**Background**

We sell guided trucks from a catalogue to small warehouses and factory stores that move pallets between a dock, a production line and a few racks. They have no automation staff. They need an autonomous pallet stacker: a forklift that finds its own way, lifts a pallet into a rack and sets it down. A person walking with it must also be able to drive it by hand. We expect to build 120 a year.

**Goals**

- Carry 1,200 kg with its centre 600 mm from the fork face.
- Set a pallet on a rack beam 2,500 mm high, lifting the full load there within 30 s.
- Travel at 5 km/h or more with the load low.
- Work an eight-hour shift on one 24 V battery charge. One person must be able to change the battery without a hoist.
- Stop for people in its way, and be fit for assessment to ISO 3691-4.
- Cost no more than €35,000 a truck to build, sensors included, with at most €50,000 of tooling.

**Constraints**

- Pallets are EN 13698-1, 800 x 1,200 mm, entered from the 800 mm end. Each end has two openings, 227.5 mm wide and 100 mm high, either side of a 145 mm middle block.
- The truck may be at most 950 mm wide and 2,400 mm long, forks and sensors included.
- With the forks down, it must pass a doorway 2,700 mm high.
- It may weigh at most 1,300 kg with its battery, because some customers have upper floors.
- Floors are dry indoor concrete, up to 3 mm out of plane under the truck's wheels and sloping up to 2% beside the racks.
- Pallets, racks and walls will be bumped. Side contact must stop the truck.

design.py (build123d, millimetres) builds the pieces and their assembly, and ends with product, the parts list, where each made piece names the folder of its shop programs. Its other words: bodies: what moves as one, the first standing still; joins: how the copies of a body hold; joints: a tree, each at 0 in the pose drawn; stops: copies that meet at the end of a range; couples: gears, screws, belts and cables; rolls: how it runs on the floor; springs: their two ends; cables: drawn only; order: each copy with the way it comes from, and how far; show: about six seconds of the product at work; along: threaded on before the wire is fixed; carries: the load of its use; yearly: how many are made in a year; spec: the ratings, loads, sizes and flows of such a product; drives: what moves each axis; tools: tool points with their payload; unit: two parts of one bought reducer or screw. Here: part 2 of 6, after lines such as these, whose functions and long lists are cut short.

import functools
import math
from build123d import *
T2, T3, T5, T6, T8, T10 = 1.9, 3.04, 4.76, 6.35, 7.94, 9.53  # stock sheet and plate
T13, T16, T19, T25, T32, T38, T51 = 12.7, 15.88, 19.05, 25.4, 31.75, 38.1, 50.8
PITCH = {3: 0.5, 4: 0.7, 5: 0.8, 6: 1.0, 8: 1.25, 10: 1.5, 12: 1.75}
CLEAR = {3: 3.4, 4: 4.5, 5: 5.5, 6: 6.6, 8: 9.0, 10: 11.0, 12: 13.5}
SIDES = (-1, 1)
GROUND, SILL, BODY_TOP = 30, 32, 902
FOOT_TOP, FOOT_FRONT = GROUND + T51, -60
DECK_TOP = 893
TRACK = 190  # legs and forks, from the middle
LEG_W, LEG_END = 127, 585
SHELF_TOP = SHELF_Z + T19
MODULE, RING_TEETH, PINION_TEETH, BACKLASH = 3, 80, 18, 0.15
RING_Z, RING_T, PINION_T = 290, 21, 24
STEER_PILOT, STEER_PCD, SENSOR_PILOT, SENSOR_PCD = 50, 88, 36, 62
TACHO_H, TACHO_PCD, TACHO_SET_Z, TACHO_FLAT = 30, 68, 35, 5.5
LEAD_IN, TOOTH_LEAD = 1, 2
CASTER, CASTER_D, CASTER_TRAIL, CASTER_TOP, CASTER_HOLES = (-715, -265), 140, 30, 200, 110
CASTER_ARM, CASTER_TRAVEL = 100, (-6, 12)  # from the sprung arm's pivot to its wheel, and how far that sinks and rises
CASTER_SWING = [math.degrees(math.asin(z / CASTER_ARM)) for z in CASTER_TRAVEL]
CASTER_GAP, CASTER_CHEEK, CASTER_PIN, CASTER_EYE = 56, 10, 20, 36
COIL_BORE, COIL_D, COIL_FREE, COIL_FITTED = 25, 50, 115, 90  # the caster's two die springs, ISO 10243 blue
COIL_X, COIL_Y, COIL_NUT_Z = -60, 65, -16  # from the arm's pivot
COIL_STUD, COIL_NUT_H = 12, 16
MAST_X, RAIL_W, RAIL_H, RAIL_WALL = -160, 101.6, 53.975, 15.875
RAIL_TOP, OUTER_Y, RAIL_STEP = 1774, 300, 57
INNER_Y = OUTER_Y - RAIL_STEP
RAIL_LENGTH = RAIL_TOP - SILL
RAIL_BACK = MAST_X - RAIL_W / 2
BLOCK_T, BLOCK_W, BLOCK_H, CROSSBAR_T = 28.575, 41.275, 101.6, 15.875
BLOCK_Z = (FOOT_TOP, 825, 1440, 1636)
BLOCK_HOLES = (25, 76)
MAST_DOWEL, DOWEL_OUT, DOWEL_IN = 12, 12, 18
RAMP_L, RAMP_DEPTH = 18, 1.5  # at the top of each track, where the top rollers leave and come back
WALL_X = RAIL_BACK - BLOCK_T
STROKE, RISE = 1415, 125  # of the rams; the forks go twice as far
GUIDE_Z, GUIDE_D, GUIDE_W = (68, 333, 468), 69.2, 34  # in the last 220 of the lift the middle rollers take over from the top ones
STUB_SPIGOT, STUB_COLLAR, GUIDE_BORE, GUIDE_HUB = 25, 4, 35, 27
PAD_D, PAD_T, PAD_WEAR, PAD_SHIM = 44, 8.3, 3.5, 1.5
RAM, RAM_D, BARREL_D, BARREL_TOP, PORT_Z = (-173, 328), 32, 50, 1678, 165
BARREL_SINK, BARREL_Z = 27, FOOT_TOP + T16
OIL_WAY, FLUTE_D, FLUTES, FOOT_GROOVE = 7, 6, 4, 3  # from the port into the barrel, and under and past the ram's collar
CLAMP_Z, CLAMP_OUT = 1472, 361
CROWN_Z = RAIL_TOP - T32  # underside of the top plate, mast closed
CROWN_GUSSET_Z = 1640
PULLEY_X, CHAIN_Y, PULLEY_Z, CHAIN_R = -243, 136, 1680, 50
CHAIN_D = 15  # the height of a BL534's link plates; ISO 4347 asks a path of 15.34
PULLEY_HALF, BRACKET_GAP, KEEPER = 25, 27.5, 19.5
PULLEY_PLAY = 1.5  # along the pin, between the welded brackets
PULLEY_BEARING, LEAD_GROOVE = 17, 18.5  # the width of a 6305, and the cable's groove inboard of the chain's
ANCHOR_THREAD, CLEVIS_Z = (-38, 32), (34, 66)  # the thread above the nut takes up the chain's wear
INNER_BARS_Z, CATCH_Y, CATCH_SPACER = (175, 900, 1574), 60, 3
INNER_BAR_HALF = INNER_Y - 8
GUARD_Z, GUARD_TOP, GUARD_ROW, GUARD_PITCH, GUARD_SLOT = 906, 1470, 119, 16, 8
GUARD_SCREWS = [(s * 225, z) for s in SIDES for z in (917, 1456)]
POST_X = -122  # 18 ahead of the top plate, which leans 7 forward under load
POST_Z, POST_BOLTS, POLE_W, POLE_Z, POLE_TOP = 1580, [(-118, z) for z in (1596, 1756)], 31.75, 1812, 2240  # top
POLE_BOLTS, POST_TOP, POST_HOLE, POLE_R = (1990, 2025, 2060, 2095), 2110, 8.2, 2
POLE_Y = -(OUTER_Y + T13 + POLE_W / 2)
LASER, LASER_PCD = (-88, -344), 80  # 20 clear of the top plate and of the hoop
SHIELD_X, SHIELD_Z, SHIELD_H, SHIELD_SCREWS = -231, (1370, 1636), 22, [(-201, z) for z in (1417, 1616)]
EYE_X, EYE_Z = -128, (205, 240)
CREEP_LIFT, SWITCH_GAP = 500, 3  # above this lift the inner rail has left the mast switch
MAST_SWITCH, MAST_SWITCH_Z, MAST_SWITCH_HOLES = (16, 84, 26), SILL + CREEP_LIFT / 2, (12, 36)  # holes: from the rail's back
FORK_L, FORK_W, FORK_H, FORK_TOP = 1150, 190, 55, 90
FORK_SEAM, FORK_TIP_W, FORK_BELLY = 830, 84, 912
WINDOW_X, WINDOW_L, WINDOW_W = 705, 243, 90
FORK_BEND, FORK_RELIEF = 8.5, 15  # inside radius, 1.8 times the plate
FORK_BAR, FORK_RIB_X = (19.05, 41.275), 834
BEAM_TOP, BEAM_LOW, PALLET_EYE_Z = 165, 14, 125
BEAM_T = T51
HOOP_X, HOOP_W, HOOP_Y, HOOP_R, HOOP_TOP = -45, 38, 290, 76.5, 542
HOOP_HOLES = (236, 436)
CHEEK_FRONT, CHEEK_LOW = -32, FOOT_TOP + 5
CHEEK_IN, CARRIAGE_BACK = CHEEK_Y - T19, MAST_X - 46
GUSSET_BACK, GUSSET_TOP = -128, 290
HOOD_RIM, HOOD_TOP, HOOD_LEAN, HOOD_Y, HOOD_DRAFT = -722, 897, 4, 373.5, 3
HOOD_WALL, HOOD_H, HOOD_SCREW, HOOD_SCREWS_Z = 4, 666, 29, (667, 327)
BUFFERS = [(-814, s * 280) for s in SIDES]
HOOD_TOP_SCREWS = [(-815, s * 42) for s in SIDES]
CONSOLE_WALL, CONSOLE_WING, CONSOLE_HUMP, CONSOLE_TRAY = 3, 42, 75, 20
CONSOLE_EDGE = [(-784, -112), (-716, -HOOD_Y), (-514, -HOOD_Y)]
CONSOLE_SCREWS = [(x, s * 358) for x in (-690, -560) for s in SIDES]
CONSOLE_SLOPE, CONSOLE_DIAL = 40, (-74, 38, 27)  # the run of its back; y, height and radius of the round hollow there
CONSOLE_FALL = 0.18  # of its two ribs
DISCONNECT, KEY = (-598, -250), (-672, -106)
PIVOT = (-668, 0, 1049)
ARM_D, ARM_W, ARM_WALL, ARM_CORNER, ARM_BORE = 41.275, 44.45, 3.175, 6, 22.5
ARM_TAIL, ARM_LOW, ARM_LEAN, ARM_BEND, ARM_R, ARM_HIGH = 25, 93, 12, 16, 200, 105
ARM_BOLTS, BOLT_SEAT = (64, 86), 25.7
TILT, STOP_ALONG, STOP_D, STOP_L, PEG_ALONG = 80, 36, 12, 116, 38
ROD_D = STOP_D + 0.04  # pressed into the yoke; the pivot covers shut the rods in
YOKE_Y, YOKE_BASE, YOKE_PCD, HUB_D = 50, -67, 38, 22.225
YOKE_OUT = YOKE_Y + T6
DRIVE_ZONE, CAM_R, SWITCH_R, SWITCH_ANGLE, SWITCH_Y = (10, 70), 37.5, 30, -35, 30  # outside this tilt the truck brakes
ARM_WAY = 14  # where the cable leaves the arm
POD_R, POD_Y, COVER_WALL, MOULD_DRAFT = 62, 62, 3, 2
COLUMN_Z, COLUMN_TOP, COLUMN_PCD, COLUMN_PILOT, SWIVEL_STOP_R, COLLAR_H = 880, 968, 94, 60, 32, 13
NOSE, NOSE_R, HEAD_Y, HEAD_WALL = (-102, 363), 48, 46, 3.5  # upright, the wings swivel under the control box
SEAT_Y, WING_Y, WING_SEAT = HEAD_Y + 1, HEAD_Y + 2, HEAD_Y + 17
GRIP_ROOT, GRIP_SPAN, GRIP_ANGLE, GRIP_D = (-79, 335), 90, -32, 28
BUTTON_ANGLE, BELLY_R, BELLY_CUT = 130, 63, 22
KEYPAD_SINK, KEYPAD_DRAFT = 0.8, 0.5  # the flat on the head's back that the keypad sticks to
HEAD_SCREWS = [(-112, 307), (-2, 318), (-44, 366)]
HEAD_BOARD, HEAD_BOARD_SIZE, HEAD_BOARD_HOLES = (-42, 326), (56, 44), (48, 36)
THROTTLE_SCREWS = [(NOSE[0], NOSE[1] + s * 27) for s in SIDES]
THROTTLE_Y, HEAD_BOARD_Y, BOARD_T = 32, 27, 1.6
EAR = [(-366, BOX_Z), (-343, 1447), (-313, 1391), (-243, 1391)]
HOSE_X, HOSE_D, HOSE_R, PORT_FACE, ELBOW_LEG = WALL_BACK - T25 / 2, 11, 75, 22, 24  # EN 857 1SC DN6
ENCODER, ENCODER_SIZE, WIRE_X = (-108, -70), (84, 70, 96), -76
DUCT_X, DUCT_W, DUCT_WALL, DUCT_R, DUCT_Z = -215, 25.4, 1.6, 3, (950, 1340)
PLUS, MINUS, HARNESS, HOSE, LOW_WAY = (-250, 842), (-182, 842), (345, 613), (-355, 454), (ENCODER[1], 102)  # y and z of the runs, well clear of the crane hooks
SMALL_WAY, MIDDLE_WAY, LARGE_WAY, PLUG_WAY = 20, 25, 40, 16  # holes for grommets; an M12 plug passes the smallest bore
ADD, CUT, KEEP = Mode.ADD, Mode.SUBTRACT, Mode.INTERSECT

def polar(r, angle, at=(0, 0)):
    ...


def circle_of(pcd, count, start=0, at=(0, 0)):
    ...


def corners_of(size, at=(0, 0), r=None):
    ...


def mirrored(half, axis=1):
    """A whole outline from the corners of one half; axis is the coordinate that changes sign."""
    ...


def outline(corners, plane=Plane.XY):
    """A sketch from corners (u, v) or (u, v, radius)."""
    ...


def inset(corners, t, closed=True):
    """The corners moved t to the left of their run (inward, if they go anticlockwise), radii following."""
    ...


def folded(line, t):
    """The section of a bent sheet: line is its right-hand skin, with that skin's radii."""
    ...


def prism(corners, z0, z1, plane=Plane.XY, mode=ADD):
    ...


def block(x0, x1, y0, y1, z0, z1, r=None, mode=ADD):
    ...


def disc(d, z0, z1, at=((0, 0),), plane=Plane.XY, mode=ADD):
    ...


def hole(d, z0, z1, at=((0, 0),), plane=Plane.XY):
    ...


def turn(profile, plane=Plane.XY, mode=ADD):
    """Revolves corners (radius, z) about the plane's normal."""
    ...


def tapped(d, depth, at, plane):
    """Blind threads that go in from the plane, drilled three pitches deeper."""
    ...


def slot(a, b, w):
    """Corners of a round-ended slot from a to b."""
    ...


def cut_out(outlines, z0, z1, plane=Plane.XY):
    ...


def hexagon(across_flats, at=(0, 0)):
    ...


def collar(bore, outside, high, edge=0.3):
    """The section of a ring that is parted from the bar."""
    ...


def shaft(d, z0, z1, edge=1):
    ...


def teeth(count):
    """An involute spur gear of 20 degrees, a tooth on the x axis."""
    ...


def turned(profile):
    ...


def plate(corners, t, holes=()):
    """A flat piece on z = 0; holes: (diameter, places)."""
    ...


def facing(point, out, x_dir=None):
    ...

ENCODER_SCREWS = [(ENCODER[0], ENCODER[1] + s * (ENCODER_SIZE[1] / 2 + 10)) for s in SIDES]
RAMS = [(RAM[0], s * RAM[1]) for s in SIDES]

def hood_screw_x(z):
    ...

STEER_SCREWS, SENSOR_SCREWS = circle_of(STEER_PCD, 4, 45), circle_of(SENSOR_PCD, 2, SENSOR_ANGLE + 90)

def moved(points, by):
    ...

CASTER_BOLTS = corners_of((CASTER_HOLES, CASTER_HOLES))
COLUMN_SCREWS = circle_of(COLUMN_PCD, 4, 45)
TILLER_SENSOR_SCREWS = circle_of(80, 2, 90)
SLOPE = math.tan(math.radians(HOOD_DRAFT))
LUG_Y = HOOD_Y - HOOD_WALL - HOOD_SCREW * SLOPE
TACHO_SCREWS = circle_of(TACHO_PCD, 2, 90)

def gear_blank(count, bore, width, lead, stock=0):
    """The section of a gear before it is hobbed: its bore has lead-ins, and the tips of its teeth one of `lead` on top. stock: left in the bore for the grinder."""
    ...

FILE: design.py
def make_speed_encoder():
    with BuildPart() as part:
        turn([(12.03, 0), (39, 0), (39, 4), (29, 4), (29, TACHO_H, 2), (12.03, TACHO_H), (12.03, 18.03), (15.03, 18.03), (15.03, 11.97), (12.03, 11.97)])
        hole(CLEAR[4], 0, 4, TACHO_SCREWS)
    return part.part


def make_speed_encoder_hub():
    with BuildPart() as part:
        turn([(6, 2), (12, 2), (12, 12), (15, 12), (15, 18), (12, 18), (12, TACHO_SET_Z + 5), (6, TACHO_SET_Z + 5)])
        hole(4, -13, 0, [(0, TACHO_SET_Z)], Plane.YZ)
    return part.part


def make_brake_disc():
    with BuildPart() as part:
        disc(94, 5, 13)
        prism(hexagon(19.05), 5, 13, mode=CUT)
    return part.part


STEER_KEY, SENSOR_KEY = (20, 6, 12.8), (12, 4, 7.8)  # DIN 6885: bore, key, reach of the keyway


def make_pinion(bore, key, reach):
    with BuildPart() as part:
        extrude(teeth(PINION_TEETH), PINION_T, dir=(0, 0, 1))
        turn(gear_blank(PINION_TEETH, bore, PINION_T, TOOTH_LEAD), mode=KEEP)
        block(0, reach, -key / 2, key / 2, 0, PINION_T, mode=CUT)
    return part.part


def make_steering_pinion():
    return make_pinion(*STEER_KEY)


def make_sensor_pinion():
    return make_pinion(*SENSOR_KEY)


PINION_Z = RING_Z - 2


def make_keyed_shaft(bore, key, reach, screw):
    """The output of gearmotor or encoder, with its key."""
    top, r = PINION_Z + PINION_T, bore / 2
    with BuildPart() as part:
        turn([(screw / 2, PINION_Z + 1), (r - LEAD_IN, PINION_Z + 1), (r - 0.01, PINION_Z + 1 + LEAD_IN), (r - 0.01, top), (r + 3, top), (r + 3, SHELF_TOP + 20), (r + 6, SHELF_TOP + 20), (r + 6, SHELF_TOP + 30),
              (0, SHELF_TOP + 30), (0, PINION_Z + 20), (screw / 2, PINION_Z + 20)])
        prism(corners_of((key - 0.02, PINION_T - 5), (0, (PINION_Z + top + 1) / 2), key / 2 - 0.1), r - 2, reach - 0.3, Plane.YZ)
    return part.part


def make_flanged_case(bore, pilot, flange, skin, screws):
    r = bore / 2
    with BuildPart() as part:
        turn([(r + 3.03, -8), (pilot / 2 - LEAD_IN, -8), (pilot / 2 - 0.03, LEAD_IN - 8), (pilot / 2 - 0.03, 0), (flange / 2, 0), (flange / 2, 10), *skin, (0, skin[-1][1]),
              (0, 30.05), (r + 6.05, 30.05), (r + 6.05, 19.95), (r + 3.03, 19.95)])
        hole(CLEAR[6], 0, 10, screws)
    return part.part


def make_steering_gearmotor():
    return make_flanged_case(STEER_KEY[0], STEER_PILOT, 102, [(36, 10), (36, 110), (33, 112), (33, 118), (37, 120), (37, 250, 4), (27, 250), (27, 278, 4)], STEER_SCREWS)


def make_steering_encoder():
    return make_flanged_case(SENSOR_KEY[0], SENSOR_PILOT, 74, [(24, 10), (24, 62, 3)], SENSOR_SCREWS)


def make_caster_plate():
    with BuildPart() as part:
        block(-70, 70, -70, 70, -8, 0, 10)
        turn([(0, -8), (0, -26), (44, -26), (44, -18), (38, -18), (38, -8)])
        hole(CLEAR[10], -8, 0, CASTER_BOLTS)
    return part.part


COILS = [(COIL_X, s * COIL_Y) for s in SIDES]
COIL_STUD_END = COIL_NUT_Z - COIL_NUT_H - 2 * PITCH[COIL_STUD]


def make_caster_fork():
    """About the arm's pivot. A post guides each spring; its slanted shoulder stops the rising arm, and so limits the mast's lean"""
    half, eye, r, top = CASTER_GAP / 2 - 0.1, CASTER_EYE / 2, COIL_D / 2, COIL_FITTED + 12
    with BuildPart() as part:
        disc(COIL_BORE - 2, 0, COIL_FITTED, COILS)
        split(bisect_by=Plane.XY.rotated((0, CASTER_SWING[1], 0)))
        disc(COIL_STUD, COIL_STUD_END, COIL_FITTED, COILS)
        prism(mirrored([(0, half), (COIL_X + r, COIL_Y - 20, 10), (COIL_X + r, COIL_Y + r, r), (COIL_X - r, COIL_Y + r, r)]), COIL_FITTED, top)
        turn([(0, -34), (50, -34), (50, -12), (38.05, -12), (38.05, -17.95), (44.05, -17.95), (44.05, -26.05), (0, -26.05)],
             Plane((CASTER_TRAIL - CASTER_ARM, 0, CASTER_TOP - CASTER_D / 2)))
        for y in (-half, half - CASTER_CHEEK):
            prism([(-eye, 0), (eye, 0), (eye, 30), (0, top), (-50, top), (-50, COIL_FITTED), (-eye, 30)], y, y + CASTER_CHEEK, Plane.XZ)
        disc(CASTER_EYE, -half, half, plane=Plane.XZ)
        hole(CASTER_PIN + 0.06, -half, half, plane=Plane.XZ)
    return part.part


def make_caster_arm():
    """About its pivot. The springs stand on its two seats, whose slanted undersides land flat on the nuts"""
    half, r = CASTER_GAP / 2, COIL_D / 2
    ends = [(-CASTER_ARM, 0), (0, 0)]
    with BuildPart() as part:
        for s in SIDES:
            prism([(COIL_X + r, s * half), (COIL_X + r, s * (COIL_Y + r), r), (COIL_X - r, s * (COIL_Y + r), r), (COIL_X - r, s * half)], COIL_NUT_Z, 0)
        split(bisect_by=Plane.XY.rotated((0, -CASTER_SWING[0], 0)).offset(COIL_NUT_Z))
        hole(COIL_STUD + 3, COIL_NUT_Z, 0, COILS)
        for y in (-half - CASTER_CHEEK, half):
            prism(slot(*ends, CASTER_EYE), y, y + CASTER_CHEEK, Plane.XZ)
        disc(CASTER_PIN, -half - CASTER_CHEEK - 1, half + CASTER_CHEEK + 1, ends, Plane.XZ)
    return part.part


def make_caster_nut():
    """A flanged lock nut, ISO 7043, that keeps its spring preloaded when the wheel hangs free"""
    with BuildPart() as part:
        disc(26, -3, 0)
        prism(hexagon(18), -COIL_NUT_H, 0)
        hole(COIL_STUD, -COIL_NUT_H, 0)
    return part.part


def make_caster_wheel():
    return turned(mirrored([(10.03, 27.9), (20, 27.9), (22, 14), (48, 14), (52, 27), (CASTER_D / 2, 27, 6)]))


# ---------------------------------------------------------------- mast
def channel():
    """A mast rail's section: its back on y = 0, open toward +y."""
    return mirrored([(RAIL_W / 2, 0), (RAIL_W / 2, RAIL_H), (RAIL_W / 2 - RAIL_WALL, RAIL_H), (RAIL_W / 2 - RAIL_WALL, RAIL_WALL)], 0)


TRACK_HALF = RAIL_W / 2 - RAIL_WALL
RAMPS = mirrored([(TRACK_HALF, RAIL_LENGTH - RAMP_L), (TRACK_HALF + RAMP_DEPTH, RAIL_LENGTH)], 0)


def make_outer_rail(side):
    with BuildPart() as part:
        prism(channel(), 0, RAIL_LENGTH)
        cut_out([RAMPS], -RAIL_H, -RAIL_WALL, Plane.XZ)
        tapped(5, 9, [(-side * (EYE_X - MAST_X), z - SILL) for z in EYE_Z], Plane.XZ)
        if side < 0:
            tapped(8, 14, moved(POST_BOLTS, (-MAST_X, -SILL)), Plane.XZ)
            tapped(6, 12, moved(SHIELD_SCREWS, (-MAST_X, -SILL)), Plane.XZ)
        else:
            tapped(5, 9, [(-y, MAST_SWITCH_Z - SILL) for y in MAST_SWITCH_HOLES], facing((-RAIL_W / 2, 0, 0), (-1, 0, 0), (0, -1, 0)))
    return part.part


def make_outer_rail_right():
    return make_outer_rail(-1)


def make_outer_rail_left():
    return make_outer_rail(1)


def make_inner_rail():
    with BuildPart() as part:
        prism(channel(), 0, RAIL_LENGTH)
        cut_out([RAMPS], -RAIL_H, -RAIL_WALL, Plane.XZ)
        hole(STUB_SPIGOT, -RAIL_WALL, 0, [(0, z - SILL) for z in GUIDE_Z], Plane.XZ)
    return part.part


DOWEL_PLAY = CLEAR[12] - MAST_DOWEL  # the welded mast has as much play on its dowels as on its bolts
DOWEL_SOCKET = [(0, 0), ((MAST_DOWEL + DOWEL_PLAY) / 2 + LEAD_IN, 0), ((MAST_DOWEL + DOWEL_PLAY) / 2, LEAD_IN), ((MAST_DOWEL + DOWEL_PLAY) / 2, DOWEL_OUT + 1), (0, DOWEL_OUT + 1)]


def make_mast_block():
    """One piece for all four heights, left bare on its tapped face; the lowest pair drops onto the dowels of the foot plate."""
    with BuildPart() as part:
        block(0, BLOCK_T, -BLOCK_W / 2, BLOCK_W / 2, 0, BLOCK_H)
        turn(DOWEL_SOCKET, Plane((BLOCK_T / 2, 0, 0)), CUT)
        tapped(12, 19, [(0, z) for z in BLOCK_HOLES], facing((0, 0, 0), (-1, 0, 0), (0, -1, 0)))
    return part.part


def make_mast_foot():
    """About the ram, y outward. The barrel stands on it, so that the ram's thrust holds the outer mast down against the pull of the chain"""
    rail = OUTER_Y - RAM[1]
    return plate([(-35, rail), (35, rail), (35, -rail, 20), (-35, -rail, 20)], T16, [(CLEAR[12], [(0, 0)])])


def make_outer_crossbar():
    """One piece for all three heights: tapped for the guard's screws, and bored for the encoder's cable."""
    with BuildPart() as part:
        block(0, CROSSBAR_T, BLOCK_W - OUTER_Y, OUTER_Y - BLOCK_W, 0, BLOCK_H)
        hole(6, 0, CROSSBAR_T, [(y, z - base) for y, z in GUARD_SCREWS for base in BLOCK_Z[1:3] if 0 < z - base < BLOCK_H], Plane.YZ)
        hole(SMALL_WAY, 0, CROSSBAR_T, [(LOW_WAY[0], LOW_WAY[1] - BLOCK_Z[0])], Plane.YZ)
    return part.part


CATCHES = [(s * CATCH_Y, 0) for s in SIDES]


def make_inner_crossbar():
    """One piece for all three heights; two screw heads on the top one keep the carriage from leaving the rails"""
    return plate(corners_of((2 * INNER_BAR_HALF, 110), r=5), T10, [(8, CATCHES)])


def make_anchor_plate():
    return plate(mirrored([(WALL_X, -200), (-318, -180, 12)]), T19, [(CLEAR[12], [(PULLEY_X - CHAIN_R, s * CHAIN_Y) for s in SIDES])])


def make_cylinder_clamp():
    """About the ram, y outward; the rail closes its open side."""
    rail, out, r = OUTER_Y - RAM[1], CLAMP_OUT - RAM[1], BARREL_D / 2 + 0.4
    with BuildPart() as part:
        prism([(-36, rail), (-r, rail), (-r, r, r), (r, r, r), (r, rail), (36, rail), (36, out, 6), (-36, out, 6)], 0, T13)
        tapped(4, 8, [(s * 22, 0) for s in SIDES], facing((0, out, T13 / 2), (0, 1, 0), (1, 0, 0)))
    return part.part


def make_sign_plate():
    return plate(corners_of((58, 218), (0, -102), 4), T2, [(CLEAR[4], [(s * 22, 0) for s in SIDES])])


def make_cable_duct():
    with BuildPart() as part:
        prism(corners_of((DUCT_W, DUCT_W), r=DUCT_R), 0, DUCT_Z[1] - DUCT_Z[0])
        prism(corners_of((DUCT_W - 2 * DUCT_WALL, DUCT_W - 2 * DUCT_WALL), r=DUCT_R - DUCT_WALL), 0, DUCT_Z[1] - DUCT_Z[0], mode=CUT)
    return part.part


def make_tube_grommet():
    with BuildPart() as part:
        prism(corners_of((DUCT_W, DUCT_W), r=DUCT_R), 0, 2)
        prism(corners_of((22.8, 22.8), r=1.7), -10, 0)
        hole(PLUG_WAY, -10, 2)
    return part.part


def make_top_plate():
    gap = 7  # round the outer rails
    half = [(-298, -356, 105), (-156, -356, 8), (-156, -OUTER_Y - gap), (RAIL_BACK - gap, -OUTER_Y - gap, 12), (RAIL_BACK - gap, -INNER_Y - 6, 10), (RAIL_BACK, -INNER_Y + 4)]
    return plate(mirrored(half), T32, [(CLEAR[12], RAMS)])


def make_crown_gusset():
    """Lies on an inner rail's rear flange under the top plate, and backs the outer pulley bracket above its pin"""
    bracket, flange = CHAIN_Y + PIN_END, INNER_Y - RAIL_H + 5
    return plate([(bracket, CROWN_Z), (bracket, PULLEY_Z + 28), (flange, PULLEY_Z, 20), (flange, CROWN_GUSSET_Z, 10), (INNER_BAR_HALF, CROWN_GUSSET_Z, 10), (INNER_BAR_HALF, CROWN_Z)], T25)


def make_pulley_bracket():
    top = CROWN_Z - PULLEY_Z
    return plate([(-50, top), (-34, -34, 28), (30, -34, 28), (30, top)], T13, [(25, [(0, 0)]), (6, [(0, -KEEPER)])])


PIN_END = BRACKET_GAP + T13
PULLEY_SEAT, COLUMN_SEAT = 30.99, 23.49  # N7 for bearings 6305 and 6005
PULLEY_RIB = PULLEY_HALF - PULLEY_BEARING
PULLEY = [(PULLEY_SEAT, -PULLEY_HALF + 0.5), (31.5, -PULLEY_HALF), (52, -PULLEY_HALF), (52, -LEAD_GROOVE - 3.5), (CHAIN_R - 3, -LEAD_GROOVE - 3.5), (CHAIN_R - 3, 3.5 - LEAD_GROOVE), (52, 3.5 - LEAD_GROOVE),
          (52, -12), (CHAIN_R - CHAIN_D / 2, -12), (CHAIN_R - CHAIN_D / 2, 12), (52, 12), (52, PULLEY_HALF), (31.5, PULLEY_HALF), (PULLEY_SEAT, PULLEY_HALF - 0.5), (PULLEY_SEAT, PULLEY_RIB), (27.5, PULLEY_RIB),
          (27.5, -PULLEY_RIB), (PULLEY_SEAT, -PULLEY_RIB)]  # the chain runs midway between the bearings, the carriage's cable beside it
PULLEY_PIN = [(0, -PIN_END), (11.49, -PIN_END), (12.49, 1 - PIN_END), (12.49, PIN_END), (10.2, PIN_END), (10.2, PIN_END + 2), (12.49, PIN_END + 2), (12.49, PIN_END + 5), (11.49, PIN_END + 6), (0, PIN_END + 6)]
PULLEY_SPACER = collar(25.2, 33, BRACKET_GAP - PULLEY_HALF - PULLEY_PLAY / 2)
PULLEY_INNER = [(12.5, 0), (18.3, 0), (18.3, 4), (24, 4), (24, PULLEY_BEARING - 4), (18.3, PULLEY_BEARING - 4), (18.3, PULLEY_BEARING), (12.5, PULLEY_BEARING)]
PULLEY_OUTER = [(18.33, 0), (31, 0), (31, PULLEY_BEARING), (18.33, PULLEY_BEARING), (18.33, PULLEY_BEARING - 3.97), (24.03, PULLEY_BEARING - 3.97), (24.03, 3.97), (18.33, 3.97)]
STUB_R, STUB_TOP, GUIDE_RACE = GUIDE_BORE / 2 - 0.01, STUB_COLLAR + GUIDE_HUB - 0.2, PAD_D / 2 + 1
STUB = [(0, -14), (11.48, -14), (12.48, -13), (12.48, 0), (GUIDE_RACE, 0), (GUIDE_RACE, STUB_COLLAR), (STUB_R, STUB_COLLAR), (STUB_R, STUB_TOP - 1), (STUB_R - 1, STUB_TOP), (0, STUB_TOP)]
GUIDE_INNER = [(GUIDE_BORE / 2, 0), (GUIDE_RACE, 0), (GUIDE_RACE, 4), (GUIDE_RACE + 3, 4), (GUIDE_RACE + 3, GUIDE_HUB - 4), (GUIDE_RACE, GUIDE_HUB - 4), (GUIDE_RACE, GUIDE_HUB), (GUIDE_BORE / 2, GUIDE_HUB)]

GUIDE_OUTER = [(GUIDE_RACE + 0.03, 0), (GUIDE_D / 2, 0, 1.5), (GUIDE_D / 2, GUIDE_W, 1.5), (GUIDE_RACE + 0.03, GUIDE_W), (GUIDE_RACE + 0.03, GUIDE_HUB - 3.97), (GUIDE_RACE + 3.03, GUIDE_HUB - 3.97),
               (GUIDE_RACE + 3.03, 3.97), (GUIDE_RACE + 0.03, 3.97)]
SIDE_PAD = [(3.3, 0), (PAD_D / 2, 0), (PAD_D / 2, PAD_T - 2), (PAD_D / 2 - 2, PAD_T), (6.8, PAD_T), (6.8, PAD_T - PAD_WEAR + 0.08), (3.3, PAD_T - PAD_WEAR - 3.42)]


def make_chain_pulley():
    return turned(PULLEY)


def make_pulley_pin():
    return turned(PULLEY_PIN)


def make_pulley_spacer():
    return turned(PULLEY_SPACER)


def make_roller_stub():
    with BuildPart() as part:
        turn(STUB)
        tapped(6, 16, [(0, 0)], Plane.XY.offset(STUB_TOP))
    return part.part


def make_side_pad():
    """The shim under it is peeled to the measured width of the welded mast, and added to as it wears; its screw lies deep."""
    return turned(SIDE_PAD)


def make_barrel():
    top = BARREL_TOP - BARREL_Z
    with BuildPart() as part:
        turn([(6, 0), (BARREL_D / 2, 0), (BARREL_D / 2, top - 2), (BARREL_D / 2 - 2, top), (RAM_D / 2 + 0.04, top), (RAM_D / 2 + 0.04, top - 45), (20, top - 45),
              (20, RAM_FOOT - BARREL_Z), (0, RAM_FOOT - BARREL_Z), (0, 28), (6, 28)])
        port = facing((0, 0, PORT_Z - BARREL_Z), (-1, 0, 0))
        hole(24, PORT_FACE, BARREL_D / 2, plane=port)  # spot face, ISO 9974-1
        hole(14, 10, PORT_FACE, plane=port)
        hole(OIL_WAY, -OIL_WAY, PORT_FACE, plane=port)
        hole(OIL_WAY, PORT_Z - BARREL_Z - OIL_WAY, RAM_FOOT - BARREL_Z)
    return part.part


RAM_FOOT = BARREL_TOP - 45 - STROKE - 40


def make_ram():
    """A plunger: its collar guides and stops it, and lets the oil by."""
    top, r = CROWN_Z - RAM_FOOT, 19.96
    with BuildPart() as part:
        turn([(0, 0), (r, 0), (r, 40), (RAM_D / 2, 40), (RAM_D / 2, top), (6, top), (6, top - 24), (0, top - 24)])
        hole(FLUTE_D, 0, 40, circle_of(2 * r, FLUTES))
        block(-r, r, -OIL_WAY / 2, OIL_WAY / 2, 0, FOOT_GROOVE, mode=CUT)
    return part.part


def make_chain_anchor():
    """A clevis on an M12 stud; z = 0 is the face that its nuts pull toward."""
    with BuildPart() as part:
        disc(12, ANCHOR_THREAD[0], CLEVIS_Z[0])
        block(-9, 9, -13, 13, *CLEVIS_Z, 2)
    return part.part


def make_mast_guard():
    rows = [GUARD_Z + 56 + k * GUARD_ROW for k in range(4)]
    with BuildPart() as part:
        prism(mirrored([(OUTER_Y - 8, GUARD_Z, 5), (OUTER_Y - 8, EAR[-1][1] - 6, 5), (250, EAR[-1][1] - 6), (250, GUARD_TOP, 5)], 0), 0, T2)
        cut_out([corners_of((GUARD_SLOT, GUARD_ROW - 18), (k * GUARD_PITCH, z + GUARD_ROW / 2)) for k in range(-15, 16) for z in rows if abs(k) < 15 or z < rows[-1]], 0, T2)
        hole(CLEAR[6], 0, T2, GUARD_SCREWS)
    return part.part


def make_laser_post():
    x = POST_X
    return plate([(x - 16, POST_Z, 4), (x + 16, POST_Z, 4), (x + 16, POST_TOP, 4), (x - 16, POST_TOP, 4)], T13, [(POST_HOLE, POST_BOLTS), (CLEAR[4], [(x, z) for z in POLE_BOLTS])])


def make_cable_shield():
    """A lip beside the control box that shields the laser's cable, with two feet on the rail."""
    (x, low), (_, high) = SHIELD_SCREWS
    with BuildPart() as part:
        prism(folded([(SHIELD_X, -OUTER_Y - SHIELD_H), (SHIELD_X, -OUTER_Y, BOX_R), (x + 9, -OUTER_Y)][::-1], T3), *SHIELD_Z)
        for z0, z1 in ((SHIELD_Z[0], low - 20), (low + 20, high - 20)):
            block(SHIELD_X, x + 9, -OUTER_Y - BOX_R - 1, -OUTER_Y, z0, z1, mode=CUT)
        hole(CLEAR[6], OUTER_Y, OUTER_Y + T3, SHIELD_SCREWS, Plane.XZ)
    return part.part


def make_laser_pole():
    with BuildPart() as part:
        prism(corners_of((POLE_W, POLE_W), r=POLE_R), 0, POLE_TOP - POLE_Z)
        prism(corners_of((POLE_W - 2 * T5, POLE_W - 2 * T5)), 0, POLE_TOP - POLE_Z, mode=CUT)
        hole(4, -POLE_W / 2, 0, [(0, z - POLE_Z) for z in POLE_BOLTS], Plane.XZ)
    return part.part


LASER_SCREWS = circle_of(LASER_PCD, 3, 85)


def make_laser_plate():
    return plate([(-50, -49, 44), (49, -49, 44), (49, 49, 44), (-50, 49, 14)], T6, [(CLEAR[5], LASER_SCREWS), (SMALL_WAY, [(POST_X - LASER[0], POLE_Y - LASER[1])])])


def make_navigation_laser():
    with BuildPart() as part:
        turn([(0, 0), (48, 0), (48, 85, 4), (40, 88), (44, 140), (47, 142), (47, 154, 4), (0, 154)])
        hole(5, 0, 12, LASER_SCREWS)
    return part.part


def make_rear_photocell():
    with BuildPart() as part:
        block(-12, 50, 0, 34, EYE_Z[0] - 16, EYE_Z[1] + 16)
        fillet(part.edges().filter_by(Axis.Y), 9)
        hole(CLEAR[5], -34, 0, [(0, z) for z in EYE_Z], Plane.XZ)
    return part.part


def make_mast_switch():
    """About the outer rail's front corner; its sensing face stands back over the inner rail's flange"""
    t, long, high = MAST_SWITCH
    with BuildPart() as part:
        prism(corners_of((long, high), (-long / 2 - 2, 0), 3), 0, t, Plane.YZ)
        block(0, SWITCH_GAP, -2 * long, 4 - RAIL_H, -high, high, mode=CUT)
        hole(CLEAR[5], 0, t, [(-y, 0) for y in MAST_SWITCH_HOLES], Plane.YZ)
    return part.part


def make_height_encoder():
    long, wide, high = ENCODER_SIZE
    with BuildPart() as part:
        block(-30, 30, -wide / 2 - 18, wide / 2 + 18, 0, 4, 4)
        block(-long / 2, long / 2, -wide / 2, wide / 2, 0, high, 6)
        disc(12, high, high + 12, [(WIRE_X - ENCODER[0], 0)])
        hole(CLEAR[6], 0, 4, moved(ENCODER_SCREWS, (-ENCODER[0], -ENCODER[1])))
    return part.part


# ---------------------------------------------------------------- carriage, lowered
TIP_RUN = (FORK_W - FORK_TIP_W) / 2
NOSE_ANGLE = math.degrees(math.atan2(TIP_RUN, FORK_L - FORK_SEAM))
NOSE_GAP = T6 * TIP_RUN / (FORK_L - FORK_SEAM)  # a nose stands on its inner edge, and the weld fills the wedge


def make_fork():
    """An inverted channel, whose top runs on as a tapered tongue; z = 0 is its top."""
    w, r = FORK_W / 2, FORK_BEND + T5
    with BuildPart() as part:
        prism(folded([(w, -FORK_H), (w, 0, r), (-w, 0, r), (-w, -FORK_H)], T5), 0, FORK_SEAM - 6, Plane.YZ)
        prism(mirrored([(FORK_SEAM - 6, FORK_RELIEF - w), (FORK_SEAM, FORK_RELIEF - w), (FORK_SEAM, -w), (FORK_L, -FORK_TIP_W / 2, 12)]), -T5, 0)
        cut_out([corners_of((WINDOW_L, WINDOW_W), (WINDOW_X, 0), 16)], -T5, 0)  # clears the load rollers
    return part.part


def make_fork_bar():
    """Stiffens a fork's flank from inside, and backs the seam to its nose"""
    with BuildPart() as part:
        block(0, FORK_SEAM, -FORK_BAR[0] / 2, FORK_BAR[0] / 2, 0, FORK_BAR[1])
    return part.part


def make_fork_nose():
    run, drop = FORK_L - FORK_SEAM - 10, T5 - FORK_H
    return plate([(0, 0), (0, drop), (FORK_BELLY - FORK_SEAM, drop, 60), (run, -8, 3), (run, 0)], T6)


def make_fork_rib():
    """The wall at the front end of a fork's window; it ties the two noses."""
    slant = math.radians(NOSE_ANGLE)
    half = FORK_W / 2 - (FORK_RIB_X + T5 - FORK_SEAM) * math.tan(slant) - T6 / math.cos(slant)
    return plate(mirrored([(half, 4 - FORK_H), (half, -T5 - 6), (half - 6, -T5)], 0), T5)


def make_carriage_beam():
    """Straddles the legs, and backs both flanks of each fork over their whole width."""
    low, notch = FORK_TOP - FORK_H - 5, LEG_W / 2 + 4
    half = [(TRACK - notch, low), (TRACK - notch, FOOT_TOP + 3, 6), (TRACK + notch, FOOT_TOP + 3, 6), (TRACK + notch, BEAM_LOW), (HOOP_Y, BEAM_LOW), (HOOP_Y, BEAM_TOP)]
    return plate(mirrored(half, 0), BEAM_T, [(18, [(0, PALLET_EYE_Z)])])


BEAM_SEAT = [(-BEAM_T, CHEEK_LOW), (-BEAM_T, BEAM_TOP), (CHEEK_FRONT, BEAM_TOP)]


def make_carriage_cheek():
    top, dip, back = HOOP_TOP - T10 - 0.4, GUIDE_Z[0] - 28, CARRIAGE_BACK
    with BuildPart() as part:
        prism([*BEAM_SEAT, (CHEEK_FRONT, top), (-84, top), (-118, GUIDE_Z[-1] + 36, 20), (back, GUIDE_Z[-1] + 36, 25), (back, dip, 20), (-122, dip, 15), (-114, CHEEK_LOW, 6)], 0, T19)
        hole(STUB_SPIGOT, 0, T19, [(MAST_X, z) for z in GUIDE_Z])
    return part.part


def make_cheek_gusset():
    """Doubles a cheek where it meets the beam, so that the joint is as wide as the beam is thick"""
    return plate([*BEAM_SEAT, (CHEEK_FRONT, GUSSET_TOP - 60), (-70, GUSSET_TOP, 10), (-100, GUSSET_TOP, 10), (GUSSET_BACK, BEAM_TOP + 40, 30), (GUSSET_BACK, CHEEK_LOW, 10)], T32)


def make_hoop():
    r = HOOP_R + T10
    with BuildPart() as part:
        prism(folded([(HOOP_Y, BEAM_TOP), (HOOP_Y, HOOP_TOP, r), (-HOOP_Y, HOOP_TOP, r), (-HOOP_Y, BEAM_TOP)], T10), 0, HOOP_W, Plane.YZ)
        hole(11, -HOOP_Y, HOOP_Y, [(HOOP_W / 2, z) for z in HOOP_HOLES], Plane.XZ)
    return part.part


TIE_Z = HOOP_TOP - T10 - 56
WIRE_EYE = (ENCODER[1], TIE_Z + 16)


def make_carriage_tie():
    return plate(mirrored([(CHEEK_IN, TIE_Z), (CHEEK_IN, HOOP_TOP - T10)], 0), T10, [(6, [WIRE_EYE])])


def make_wire_eye():
    reach = CHEEK_FRONT - T10 - WIRE_X
    with BuildPart() as part:
        disc(6, -9, reach - 5)
        prism(hexagon(10), 0, 4)
        disc(14, -3.5, 3.5, [(0, reach)], Plane.YZ)
        hole(6, -3.5, 3.5, [(0, reach)], Plane.YZ)
    return part.part


def make_anchor_bar():
    """Flush with the backs of the cheeks, it passes the inner mast's crossbars by almost 5"""
    x = PULLEY_X + CHAIN_R
    return plate(mirrored([(CARRIAGE_BACK, -CHEEK_IN), (x + 55, -CHEEK_IN), (x + 30, -110)]), T19, [(CLEAR[12], [(x, s * CHAIN_Y) for s in SIDES])])


def make_pallet_photocell():
    return turned([(0, -68), (7, -68), (7, -58), (9, -58), (9, -0.5), (0, -0.5)])


# ---------------------------------------------------------------- covers
HOOD = facing((HOOD_RIM, 0, HOOD_TOP), (-math.cos(math.radians(HOOD_LEAN)), 0, math.sin(math.radians(HOOD_LEAN))), (0, -1, 0))
HOOD_ROWS = [(150, -890, -897, 96), (HOOD_TOP, -858, -884, 36)]  # height, x of the corners, x of the middle panel, corner radius


def hood_body(wall):
    """The hood's outside, or with a wall the tool that it is drawn over; z = 0 is its rim."""
    to_hood, sections = HOOD.location.inverse(), []
    for z, corner, middle, r in HOOD_ROWS:
        rim = hood_screw_x(z) + HOOD_SCREW
        half = [(rim + 60, HOOD_Y + 60 * SLOPE), (corner, HOOD_Y - (rim - corner) * SLOPE, r), (corner, 205 + 1.5 * (corner - middle), 17), (middle, 205, 17)]
        sections.append(to_hood * outline(inset(mirrored(half), wall), Plane.XY.offset(z - wall * (z == HOOD_TOP))))
    recess = [to_hood * outline(inset(corners_of((230, 150), (0, 735), 44), 0.8 * depth - wall * math.hypot(1, 0.8)), Plane.YZ.offset(depth - 900)) for depth in (0, 28 + wall)]
    with BuildPart() as part:
        loft(sections, ruled=True)
        top = part.faces().sort_by(Axis.Y)[-1]
        fillet([e for e in top.edges() if e.center().Z > -40], 12 - wall)
        loft(recess, ruled=True, mode=CUT)
        floor, panel = sorted((f for f in part.faces() if abs(f.center().X) < 1 and f.normal_at().Z > 0.99), key=lambda f: f.area)
        mouth = panel.inner_wires()[0].edges()
        fillet(floor.edges(), 14 + wall)
        fillet([e for e in part.edges() if any((e @ 0.5 - m @ 0.5).length < 0.01 for m in mouth)], 14 - wall)
    return part.part


def hood_screws():
    """Where the hood's side screws bear, on the truck."""
    return [facing((hood_screw_x(z) - HOOD_WALL * SLOPE, s * (LUG_Y + HOOD_WALL), z), (-SLOPE, s, 0)) for s in SIDES for z in HOOD_SCREWS_Z]


HOOD_NOTCH = [(-y, HOOD_RIM - x + 1.2) for x, y in CONSOLE_EDGE[:2]]  # across, and depth from the rim


def make_hood():
    """Its top is notched round the console, so that it lifts off alone."""
    outside, inside = hood_body(0), hood_body(HOOD_WALL)
    seats = [(CLEAR[8], p) for p in hood_screws()] + [(CLEAR[6], Plane((*p, HOOD_TOP))) for p in BUFFERS + HOOD_TOP_SCREWS]
    with BuildPart() as part:
        add(outside)
        add(inside, mode=CUT)
        block(-400, 400, -HOOD_H, 30, 0, 200, mode=KEEP)
        cut_out([mirrored(HOOD_NOTCH, 0)], -5, 12, Plane.XZ)
        for d, seat in seats:
            hole(d, -8, 2, plane=Plane(HOOD.location.inverse() * seat.location))
    return part.part


def console_body(wall):
    """The console's outside, or with a wall its tool; z = 0 is the flange's underside."""
    def mound(corners, z0, z1, run, mode=ADD):
        slope = run / abs(z1 - z0)
        grow = (wall if mode == ADD else -wall) * (math.hypot(1, slope) - slope)
        loft([outline(inset(corners, grow + run * k), Plane.XY.offset(z - wall)) for k, z in enumerate((z0, z1))], ruled=True, mode=mode)

    def soften(z, r):
        fillet([e for e in part.edges() if abs(e.bounding_box().min.Z - z + wall) < 0.01 and e.bounding_box().size.Z < 0.01], r - wall)

    wings = mirrored([(-776, -110, 90), (-716, -338, 80), (-522, -338, 26)])
    hump = mirrored([(-758, -105, 50), (-716, -160, 50), (-566, -160, 40)])
    back = mirrored([(-782, -150, 50), (-620, -150, 50)])
    ribs = [[(x, s * y, 16) for x, y in [(-604, 104), (-540, 104), (-526, 276), (-563, 276)][::s]] for s in SIDES]
    trays = [[(x, s * y, r) for x, y, r in [(-700, 178, 22), (-548, 178, 22), (-548, 308, 22), (-680, 308, 50)][::s]] for s in SIDES]
    with BuildPart() as part:
        mound(wings, CONSOLE_WALL, CONSOLE_WING, 10)
        for tray in trays:
            mound(tray, CONSOLE_WING, CONSOLE_WING - CONSOLE_TRAY, 8, CUT)
        soften(CONSOLE_WING, 8)
        mound(hump, CONSOLE_WING - 8, CONSOLE_HUMP, 24)
        soften(CONSOLE_HUMP, 12)
        mound(back, CONSOLE_WALL, CONSOLE_HUMP - 8, CONSOLE_SLOPE)
        for s, foot in zip(SIDES, ribs):  # a rib falls from the hump to each front corner
            with BuildPart() as rib:
                mound(foot, CONSOLE_WING - CONSOLE_TRAY - 4, CONSOLE_HUMP + 8, 9)
                split(bisect_by=facing((0, s * 120, CONSOLE_HUMP - 2), (0, s * CONSOLE_FALL, 1)).offset(-wall), keep=Keep.BOTTOM)
                fillet(rib.faces().filter_by(GeomType.PLANE).sort_by(Axis.Z)[-1].edges(), 5 - wall)
        y, z, r = CONSOLE_DIAL
        rise = CONSOLE_HUMP - 8 - CONSOLE_WALL
        with Locations(Vector(back[0][0] + CONSOLE_SLOPE * (z - CONSOLE_WALL) / rise, y, z) + Vector(-rise, 0, CONSOLE_SLOPE).normalized() * 2 * r):
            Sphere(math.hypot(r, 2 * r) + wall, rotation=(90, 0, 0), mode=CUT)
        if wall:
            block(CONSOLE_EDGE[0][0] - 20, CONSOLE_EDGE[-1][0] + 20, -HOOD_Y - 20, HOOD_Y + 20, -20, 0)
        else:
            prism(mirrored(CONSOLE_EDGE), 0, CONSOLE_WALL)
    return part.part


CONSOLE_HOLES = [(80, PIVOT[:2]), (50, DISCONNECT), (22.4, KEY)] + [(CLEAR[6], p) for p in CONSOLE_SCREWS]


def make_console():
    outside, inside = console_body(0), console_body(CONSOLE_WALL)
    with BuildPart() as part:
        add(outside)
        add(inside, mode=CUT)
        for d, at in CONSOLE_HOLES:
            hole(d, 0, CONSOLE_HUMP, [at])
    return part.part


def make_buffer():
    return turned([(0, -12), (3, -12), (3, 0), (29, 0), (29, 1.5), (21, 1.5), (21, 26, 3), (0, 26)])


def make_hood_pad():
    """Spreads the load of a top screw on the soft hood."""
    return plate(corners_of((36, 18), r=3), T2, [(CLEAR[6], [(0, 0)])])


# ---------------------------------------------------------------- tiller, about its pivot
def on_arm(along, forward=0, tilt=0):
    """A place (x, z) on the arm's lower straight."""
    return polar(forward, ARM_LEAN + tilt, polar(along, 90 + ARM_LEAN + tilt))


ARM_CENTRE = on_arm(ARM_LOW, ARM_R)
ARM_KNEE = polar(ARM_R, 180 + ARM_LEAN - ARM_BEND, ARM_CENTRE)
UPPER_ARM = 90 + ARM_LEAN - ARM_BEND
HEAD_BOLTS = [polar(s, UPPER_ARM, ARM_KNEE) for s in ARM_BOLTS]
STOP_RODS = [on_arm(STOP_ALONG, (ARM_D + ROD_D) / 2), on_arm(STOP_ALONG, -(ARM_D + ROD_D) / 2, TILT)]
YOKE_SCREWS = circle_of(YOKE_PCD, 4, 45)
SWITCH_AT = polar(SWITCH_R, SWITCH_ANGLE)
SWITCH_SCREWS = [polar(11, SWITCH_ANGLE + s * 90, SWITCH_AT) for s in SIDES]
ARM_EXIT = facing((on_arm(ARM_WAY, -ARM_D / 2)[0], 0, on_arm(ARM_WAY, -ARM_D / 2)[1]), (on_arm(0, -1)[0], 0, on_arm(0, -1)[1]))
YOKE_Z = PIVOT[2] + YOKE_BASE
COLUMN = [(COLUMN_SEAT, COLUMN_Z + 0.5), (24, COLUMN_Z), (COLUMN_PILOT / 2 - 1, COLUMN_Z), (COLUMN_PILOT / 2, COLUMN_Z + 1), (COLUMN_PILOT / 2, DECK_TOP), (54, DECK_TOP), (54, DECK_TOP + 8), (38, DECK_TOP + 8),
          (38, COLUMN_TOP + COLLAR_H), (26, COLUMN_TOP + COLLAR_H), (26, COLUMN_TOP), (24, COLUMN_TOP), (COLUMN_SEAT, COLUMN_TOP - 0.5), (COLUMN_SEAT, COLUMN_TOP - 12), (21, COLUMN_TOP - 12), (21, COLUMN_Z + 12), (COLUMN_SEAT, COLUMN_Z + 12)]
TILLER_SHAFT = [(6, 858), (9.49, 858), (9.99, 858.5), (9.99, 875), (12.005, 875), (12.505, 875.5), (12.505, COLUMN_Z - 1.3), (11.95, COLUMN_Z - 1.3), (11.95, COLUMN_Z), (12.505, COLUMN_Z),
                (12.505, COLUMN_TOP), (15.5, COLUMN_TOP), (15.5, COLUMN_TOP + 2), (25, COLUMN_TOP + 2), (25, YOKE_Z), (6, YOKE_Z)]
SENSOR_H, SET_SCREW_Z = 20, -24.5  # under the deck
HUB_END, BUSH_L = YOKE_Y - 0.4, 15
TILLER_HUB = mirrored([(6.35, HUB_END - BUSH_L), (8, HUB_END - BUSH_L), (8, HUB_END - 0.5), (8.5, HUB_END), (HUB_D / 2 - 0.5, HUB_END), (HUB_D / 2, HUB_END - 0.5)])
TILLER_PIN = shaft(11.97, -YOKE_OUT, YOKE_OUT, 0.5)


def make_tiller_column():
    """The two ends of its half collar stop the yoke's peg."""
    with BuildPart() as part:
        turn([(r, z - DECK_TOP) for r, z in COLUMN])
        hole(CLEAR[6], 0, 8, COLUMN_SCREWS)
        block(-STOP_D / 2, 40, -40, 40, COLUMN_TOP - DECK_TOP, COLUMN_TOP - DECK_TOP + COLLAR_H, mode=CUT)
    return part.part


def make_tiller_shaft():
    with BuildPart() as part:
        turn([(r, z - YOKE_Z) for r, z in TILLER_SHAFT])
        hole(6, COLUMN_TOP + 2 - YOKE_Z, 0, YOKE_SCREWS)
    return part.part


def make_tiller_sensor():
    with BuildPart() as part:
        turn([(16.03, -SENSOR_H), (47, -SENSOR_H), (47, 0), (31, 0), (31, -12), (16.03, -12), (16.03, -14.47), (19.03, -14.47), (19.03, -17.53), (16.03, -17.53)])
        hole(CLEAR[5], -SENSOR_H, 0, TILLER_SENSOR_SCREWS)
    return part.part


def make_tiller_sensor_hub():
    with BuildPart() as part:
        turn([(10.01, -29), (16, -29), (16, -17.5), (19, -17.5), (19, -14.5), (16, -14.5), (16, -12), (10.01, -12)])
        hole(4, -17, 0, [(0, SET_SCREW_Z)], Plane.YZ)
    return part.part


def make_tiller_yoke():
    with BuildPart() as part:
        prism(folded([(-YOKE_OUT, 56), (-YOKE_OUT, YOKE_BASE, 11 + T6), (YOKE_OUT, YOKE_BASE, 11 + T6), (YOKE_OUT, 56)], T6), -60, 60, Plane.YZ)
        prism([(-40, YOKE_BASE), (46, YOKE_BASE), (46, 53, 40), (-46, 53, 50), (-46, -40, 12), (-40, -48)], -60, 60, Plane.XZ, KEEP)
        hole(12, -60, 60, plane=Plane.XZ)
        hole(STOP_D, -60, 60, STOP_RODS, Plane.XZ)
        hole(CLEAR[4], 0, 60, SWITCH_SCREWS, Plane.XZ)
        hole(SMALL_WAY, YOKE_BASE, YOKE_BASE + T6)
        hole(CLEAR[6], YOKE_BASE, YOKE_BASE + T6, YOKE_SCREWS)
        hole(STOP_D, YOKE_BASE, YOKE_BASE + T6, [(SWIVEL_STOP_R, 0)])
    return part.part


def make_tiller_arm():
    tail, low, top = on_arm(-ARM_TAIL), on_arm(ARM_LOW), polar(ARM_HIGH, UPPER_ARM, ARM_KNEE)
    with BuildLine(Plane.XZ) as path:
        Line(tail, low)
        RadiusArc(low, ARM_KNEE, ARM_R)
        Line(ARM_KNEE, top)
    start = facing((tail[0], 0, tail[1]), (low[0], 0, low[1]), (0, 1, 0))
    with BuildPart() as part:
        sweep(outline(corners_of((ARM_W, ARM_D), r=ARM_CORNER), start), path.wire())
        sweep(outline(corners_of((ARM_W - 2 * ARM_WALL, ARM_D - 2 * ARM_WALL), r=ARM_CORNER - ARM_WALL), start), path.wire(), mode=CUT)
        hole(ARM_BORE, -ARM_W, ARM_W, plane=Plane.XZ)
        hole(8, -ARM_W, ARM_W, [on_arm(PEG_ALONG)], Plane.XZ)
        hole(CLEAR[6], -ARM_W, ARM_W, HEAD_BOLTS, Plane.XZ)
        hole(SMALL_WAY, -ARM_WALL - 1, 1, plane=ARM_EXIT)
    return part.part


def make_tilt_cam():
    """Turns with the arm, clocked by the spring's peg; its lobe covers the switch only while the arm is in the drive zone."""
    first, last = (SWITCH_ANGLE - tilt for tilt in DRIVE_ZONE)
    with BuildPart() as part:
        prism([(0, 0), polar(2 * CAM_R, last), polar(2 * CAM_R, first)], 0, T6)
        disc(2 * CAM_R, 0, T6, mode=KEEP)
        disc(38, 0, T6)
        prism(slot((0, 0), on_arm(PEG_ALONG), 18), 0, T6)
        hole(ARM_BORE, 0, T6)
        hole(8.2, 0, T6, [on_arm(PEG_ALONG)])
    return part.part


def make_tilt_switch():
    """On the yoke's right cheek, its sensing face toward the cam."""
    with BuildPart() as part:
        prism([(*polar(along, SWITCH_ANGLE + 90, polar(r, SWITCH_ANGLE)), 2) for r, along in corners_of((14, 32), (SWITCH_R, 0))], SWITCH_Y, YOKE_Y, Plane.XZ)
        hole(4, YOKE_Y - 8, YOKE_Y, SWITCH_SCREWS, Plane.XZ)
    return part.part


def make_tiller_hub():
    return turned(TILLER_HUB)


def make_tiller_pin():
    with BuildPart() as part:
        turn(TILLER_PIN)
        for s in SIDES:
            tapped(6, 12, [(0, 0)], facing((0, 0, s * YOKE_OUT), (0, 0, s)))
    return part.part


SPRING_Y, SPRING_WIRE, SPRING_R = (ARM_W / 2 + 1, YOKE_Y - 1), 4.5, 30
SPRING_MANDREL = [(11.3, 0), (25, 0), (25, 26.5), (24.5, 27), (15.3, 27), (11.3, 23)]  # the sink clears the hub's weld


def make_spring_mandrel():
    return turned(SPRING_MANDREL)


def spring_legs():
    """Each leg's angle and y: one lies behind the arm's peg, the other on the lower stop rod."""
    rod = STOP_RODS[1]
    return [(90 + ARM_LEAN + math.degrees(math.asin((4 + SPRING_WIRE / 2) / PEG_ALONG)), SPRING_Y[0] + SPRING_WIRE / 2),
            (math.degrees(math.atan2(rod[1], rod[0]) - math.asin((ROD_D + SPRING_WIRE) / 2 / math.hypot(*rod))), SPRING_Y[1] - SPRING_WIRE / 2)]


def make_tiller_spring():
    with BuildPart() as part:
        turn(corners_of((SPRING_WIRE + 0.2, SPRING_Y[1] - SPRING_Y[0] + 0.2), (SPRING_R, -sum(SPRING_Y) / 2), 2), Plane.XZ)
        for angle, y in spring_legs():
            u, v = polar(1, angle)
            disc(SPRING_WIRE, SPRING_R, 49, plane=facing((0, y, 0), (u, 0, v)))
    return part.part


def drawn(corners, y0, y1, mode=ADD, draft=MOULD_DRAFT):
    """An outline in (x, z) that runs toward -y and draws in by a mould's draft."""
    loft([outline(inset(corners, (y - y0) * math.tan(math.radians(draft))), Plane.XZ.offset(y)) for y in (y0, y1)], ruled=True, mode=mode)


def cones(points, r0, y0, r1, y1, mode=ADD):
    for x, z in points:
        turn([(0, y0), (r0, y0), (r1, y1), (0, y1)], facing((x, 0, z), (0, -1, 0)), mode)


@functools.cache
def pod_body(wall):
    """A pivot cover's outside, or with a wall its hollow; toward -y."""
    with BuildPart() as part:
        drawn(inset(mirrored([(52, -74 - wall), (52, -44, 30), (POD_R, -23, 55), (POD_R, POD_R, POD_R)], 0), wall, False), 0, POD_Y - wall)
        fillet(part.faces().sort_by(Axis.Y)[0].edges().filter_by(lambda e: e.center().Z > -70), 5 - wall)
        cones([(0, 0)], 8 + wall, YOKE_OUT + COVER_WALL - wall, 9 + wall, POD_Y + 1, CUT)
    return part.part


def make_pivot_cover(side):
    outside, inside = pod_body(0), pod_body(COVER_WALL)
    with BuildPart() as part:
        add(outside)
        add(inside, mode=CUT)
        drawn([(0, 0), polar(120, 61), (-60, 120), (-130, 60), polar(130, 213)], 0, ARM_W / 2 + 1.5, CUT, 3)  # the arm's slot
        hole(9.1, 0, POD_Y, plane=Plane.XZ)
        if side > 0:
            mirror(about=Plane.XZ, mode=Mode.REPLACE)
    return part.part


def make_cover_sleeve():
    return turned([(3.1, 0), (4.5, 0), (4.5, COVER_WALL), (7, COVER_WALL), (7, COVER_WALL + 0.8), (3.1, COVER_WALL + 0.8)])


def make_pivot_cover_right():
    return make_pivot_cover(-1)


def make_pivot_cover_left():
    return make_pivot_cover(1)


HEAD = [(6, 196, 11), (15, 245, 100), (27, 308, 50), (-18, 370, 100), (-98, 424, NOSE_R), (-157, 390, NOSE_R), (-146, 303, 30), (-55, 256, 25), (-47, 196, 11)]
GRIP_ENDS = [GRIP_ROOT, polar(GRIP_SPAN, GRIP_ANGLE, GRIP_ROOT)]

HEAD_POSTS = [(THROTTLE_SCREWS, THROTTLE_Y), (corners_of(HEAD_BOARD_HOLES, HEAD_BOARD), HEAD_BOARD_Y)]
BUTTON = facing((NOSE[0], 0, NOSE[1]), (polar(1, BUTTON_ANGLE)[0], 0, polar(1, BUTTON_ANGLE)[1]), (0, 1, 0))
BUTTON_AXIS = Plane((0, 0, 0), BUTTON.x_dir, BUTTON.z_dir)
HEAD_BACK = Vector(HEAD[4][0] - HEAD[3][0], 0, HEAD[4][1] - HEAD[3][1]).normalized()
KEYPAD = facing(Vector(HEAD[3][0], 0, HEAD[3][1]) + HEAD_BACK * 44, (HEAD_BACK.Z, 0, -HEAD_BACK.X), (0, 1, 0)).offset(-KEYPAD_SINK).location


@functools.cache
def head_body(wall):
    """One half of the head, or with a wall its hollow, toward -y; it narrows to the neck, and has seats for wing, grip and keypad."""
    with BuildPart() as part:
        drawn(inset(HEAD, wall), 0, 60)
        split(bisect_by=facing((0, wall - HEAD_Y + 2, NOSE[1]), (0, -1, -0.06), (1, 0, 0)), keep=Keep.BOTTOM)
        fillet(part.faces().sort_by(Axis.Y)[0].edges(), 8 - wall)
        split(bisect_by=Plane(KEYPAD * Rot(0, -KEYPAD_DRAFT, 0)).offset(-wall), keep=Keep.BOTTOM)
        cones([NOSE], 40 - wall, 30, 39 - wall, SEAT_Y - wall)
        cones(GRIP_ENDS, 16.5 - wall, 30, 15.5 - wall, SEAT_Y - wall)
    return part.part


@functools.cache
def head_skin(side):
    """With the wells for screws and nuts."""
    outside = head_body(0)
    with BuildPart() as part:
        add(outside)
        if side > 0:
            cones(HEAD_SCREWS, 2.2, 13, 3.4, 50, CUT)
            for p in HEAD_BOLTS:
                drawn(hexagon(10.2, p), BOLT_SEAT, 40, CUT, -1)
        else:
            cones(HEAD_SCREWS, 4.1, HEAD_WALL, 4.7, 50, CUT)
            cones(HEAD_BOLTS, 5.5, BOLT_SEAT, 5.8, 40, CUT)
    return part.part
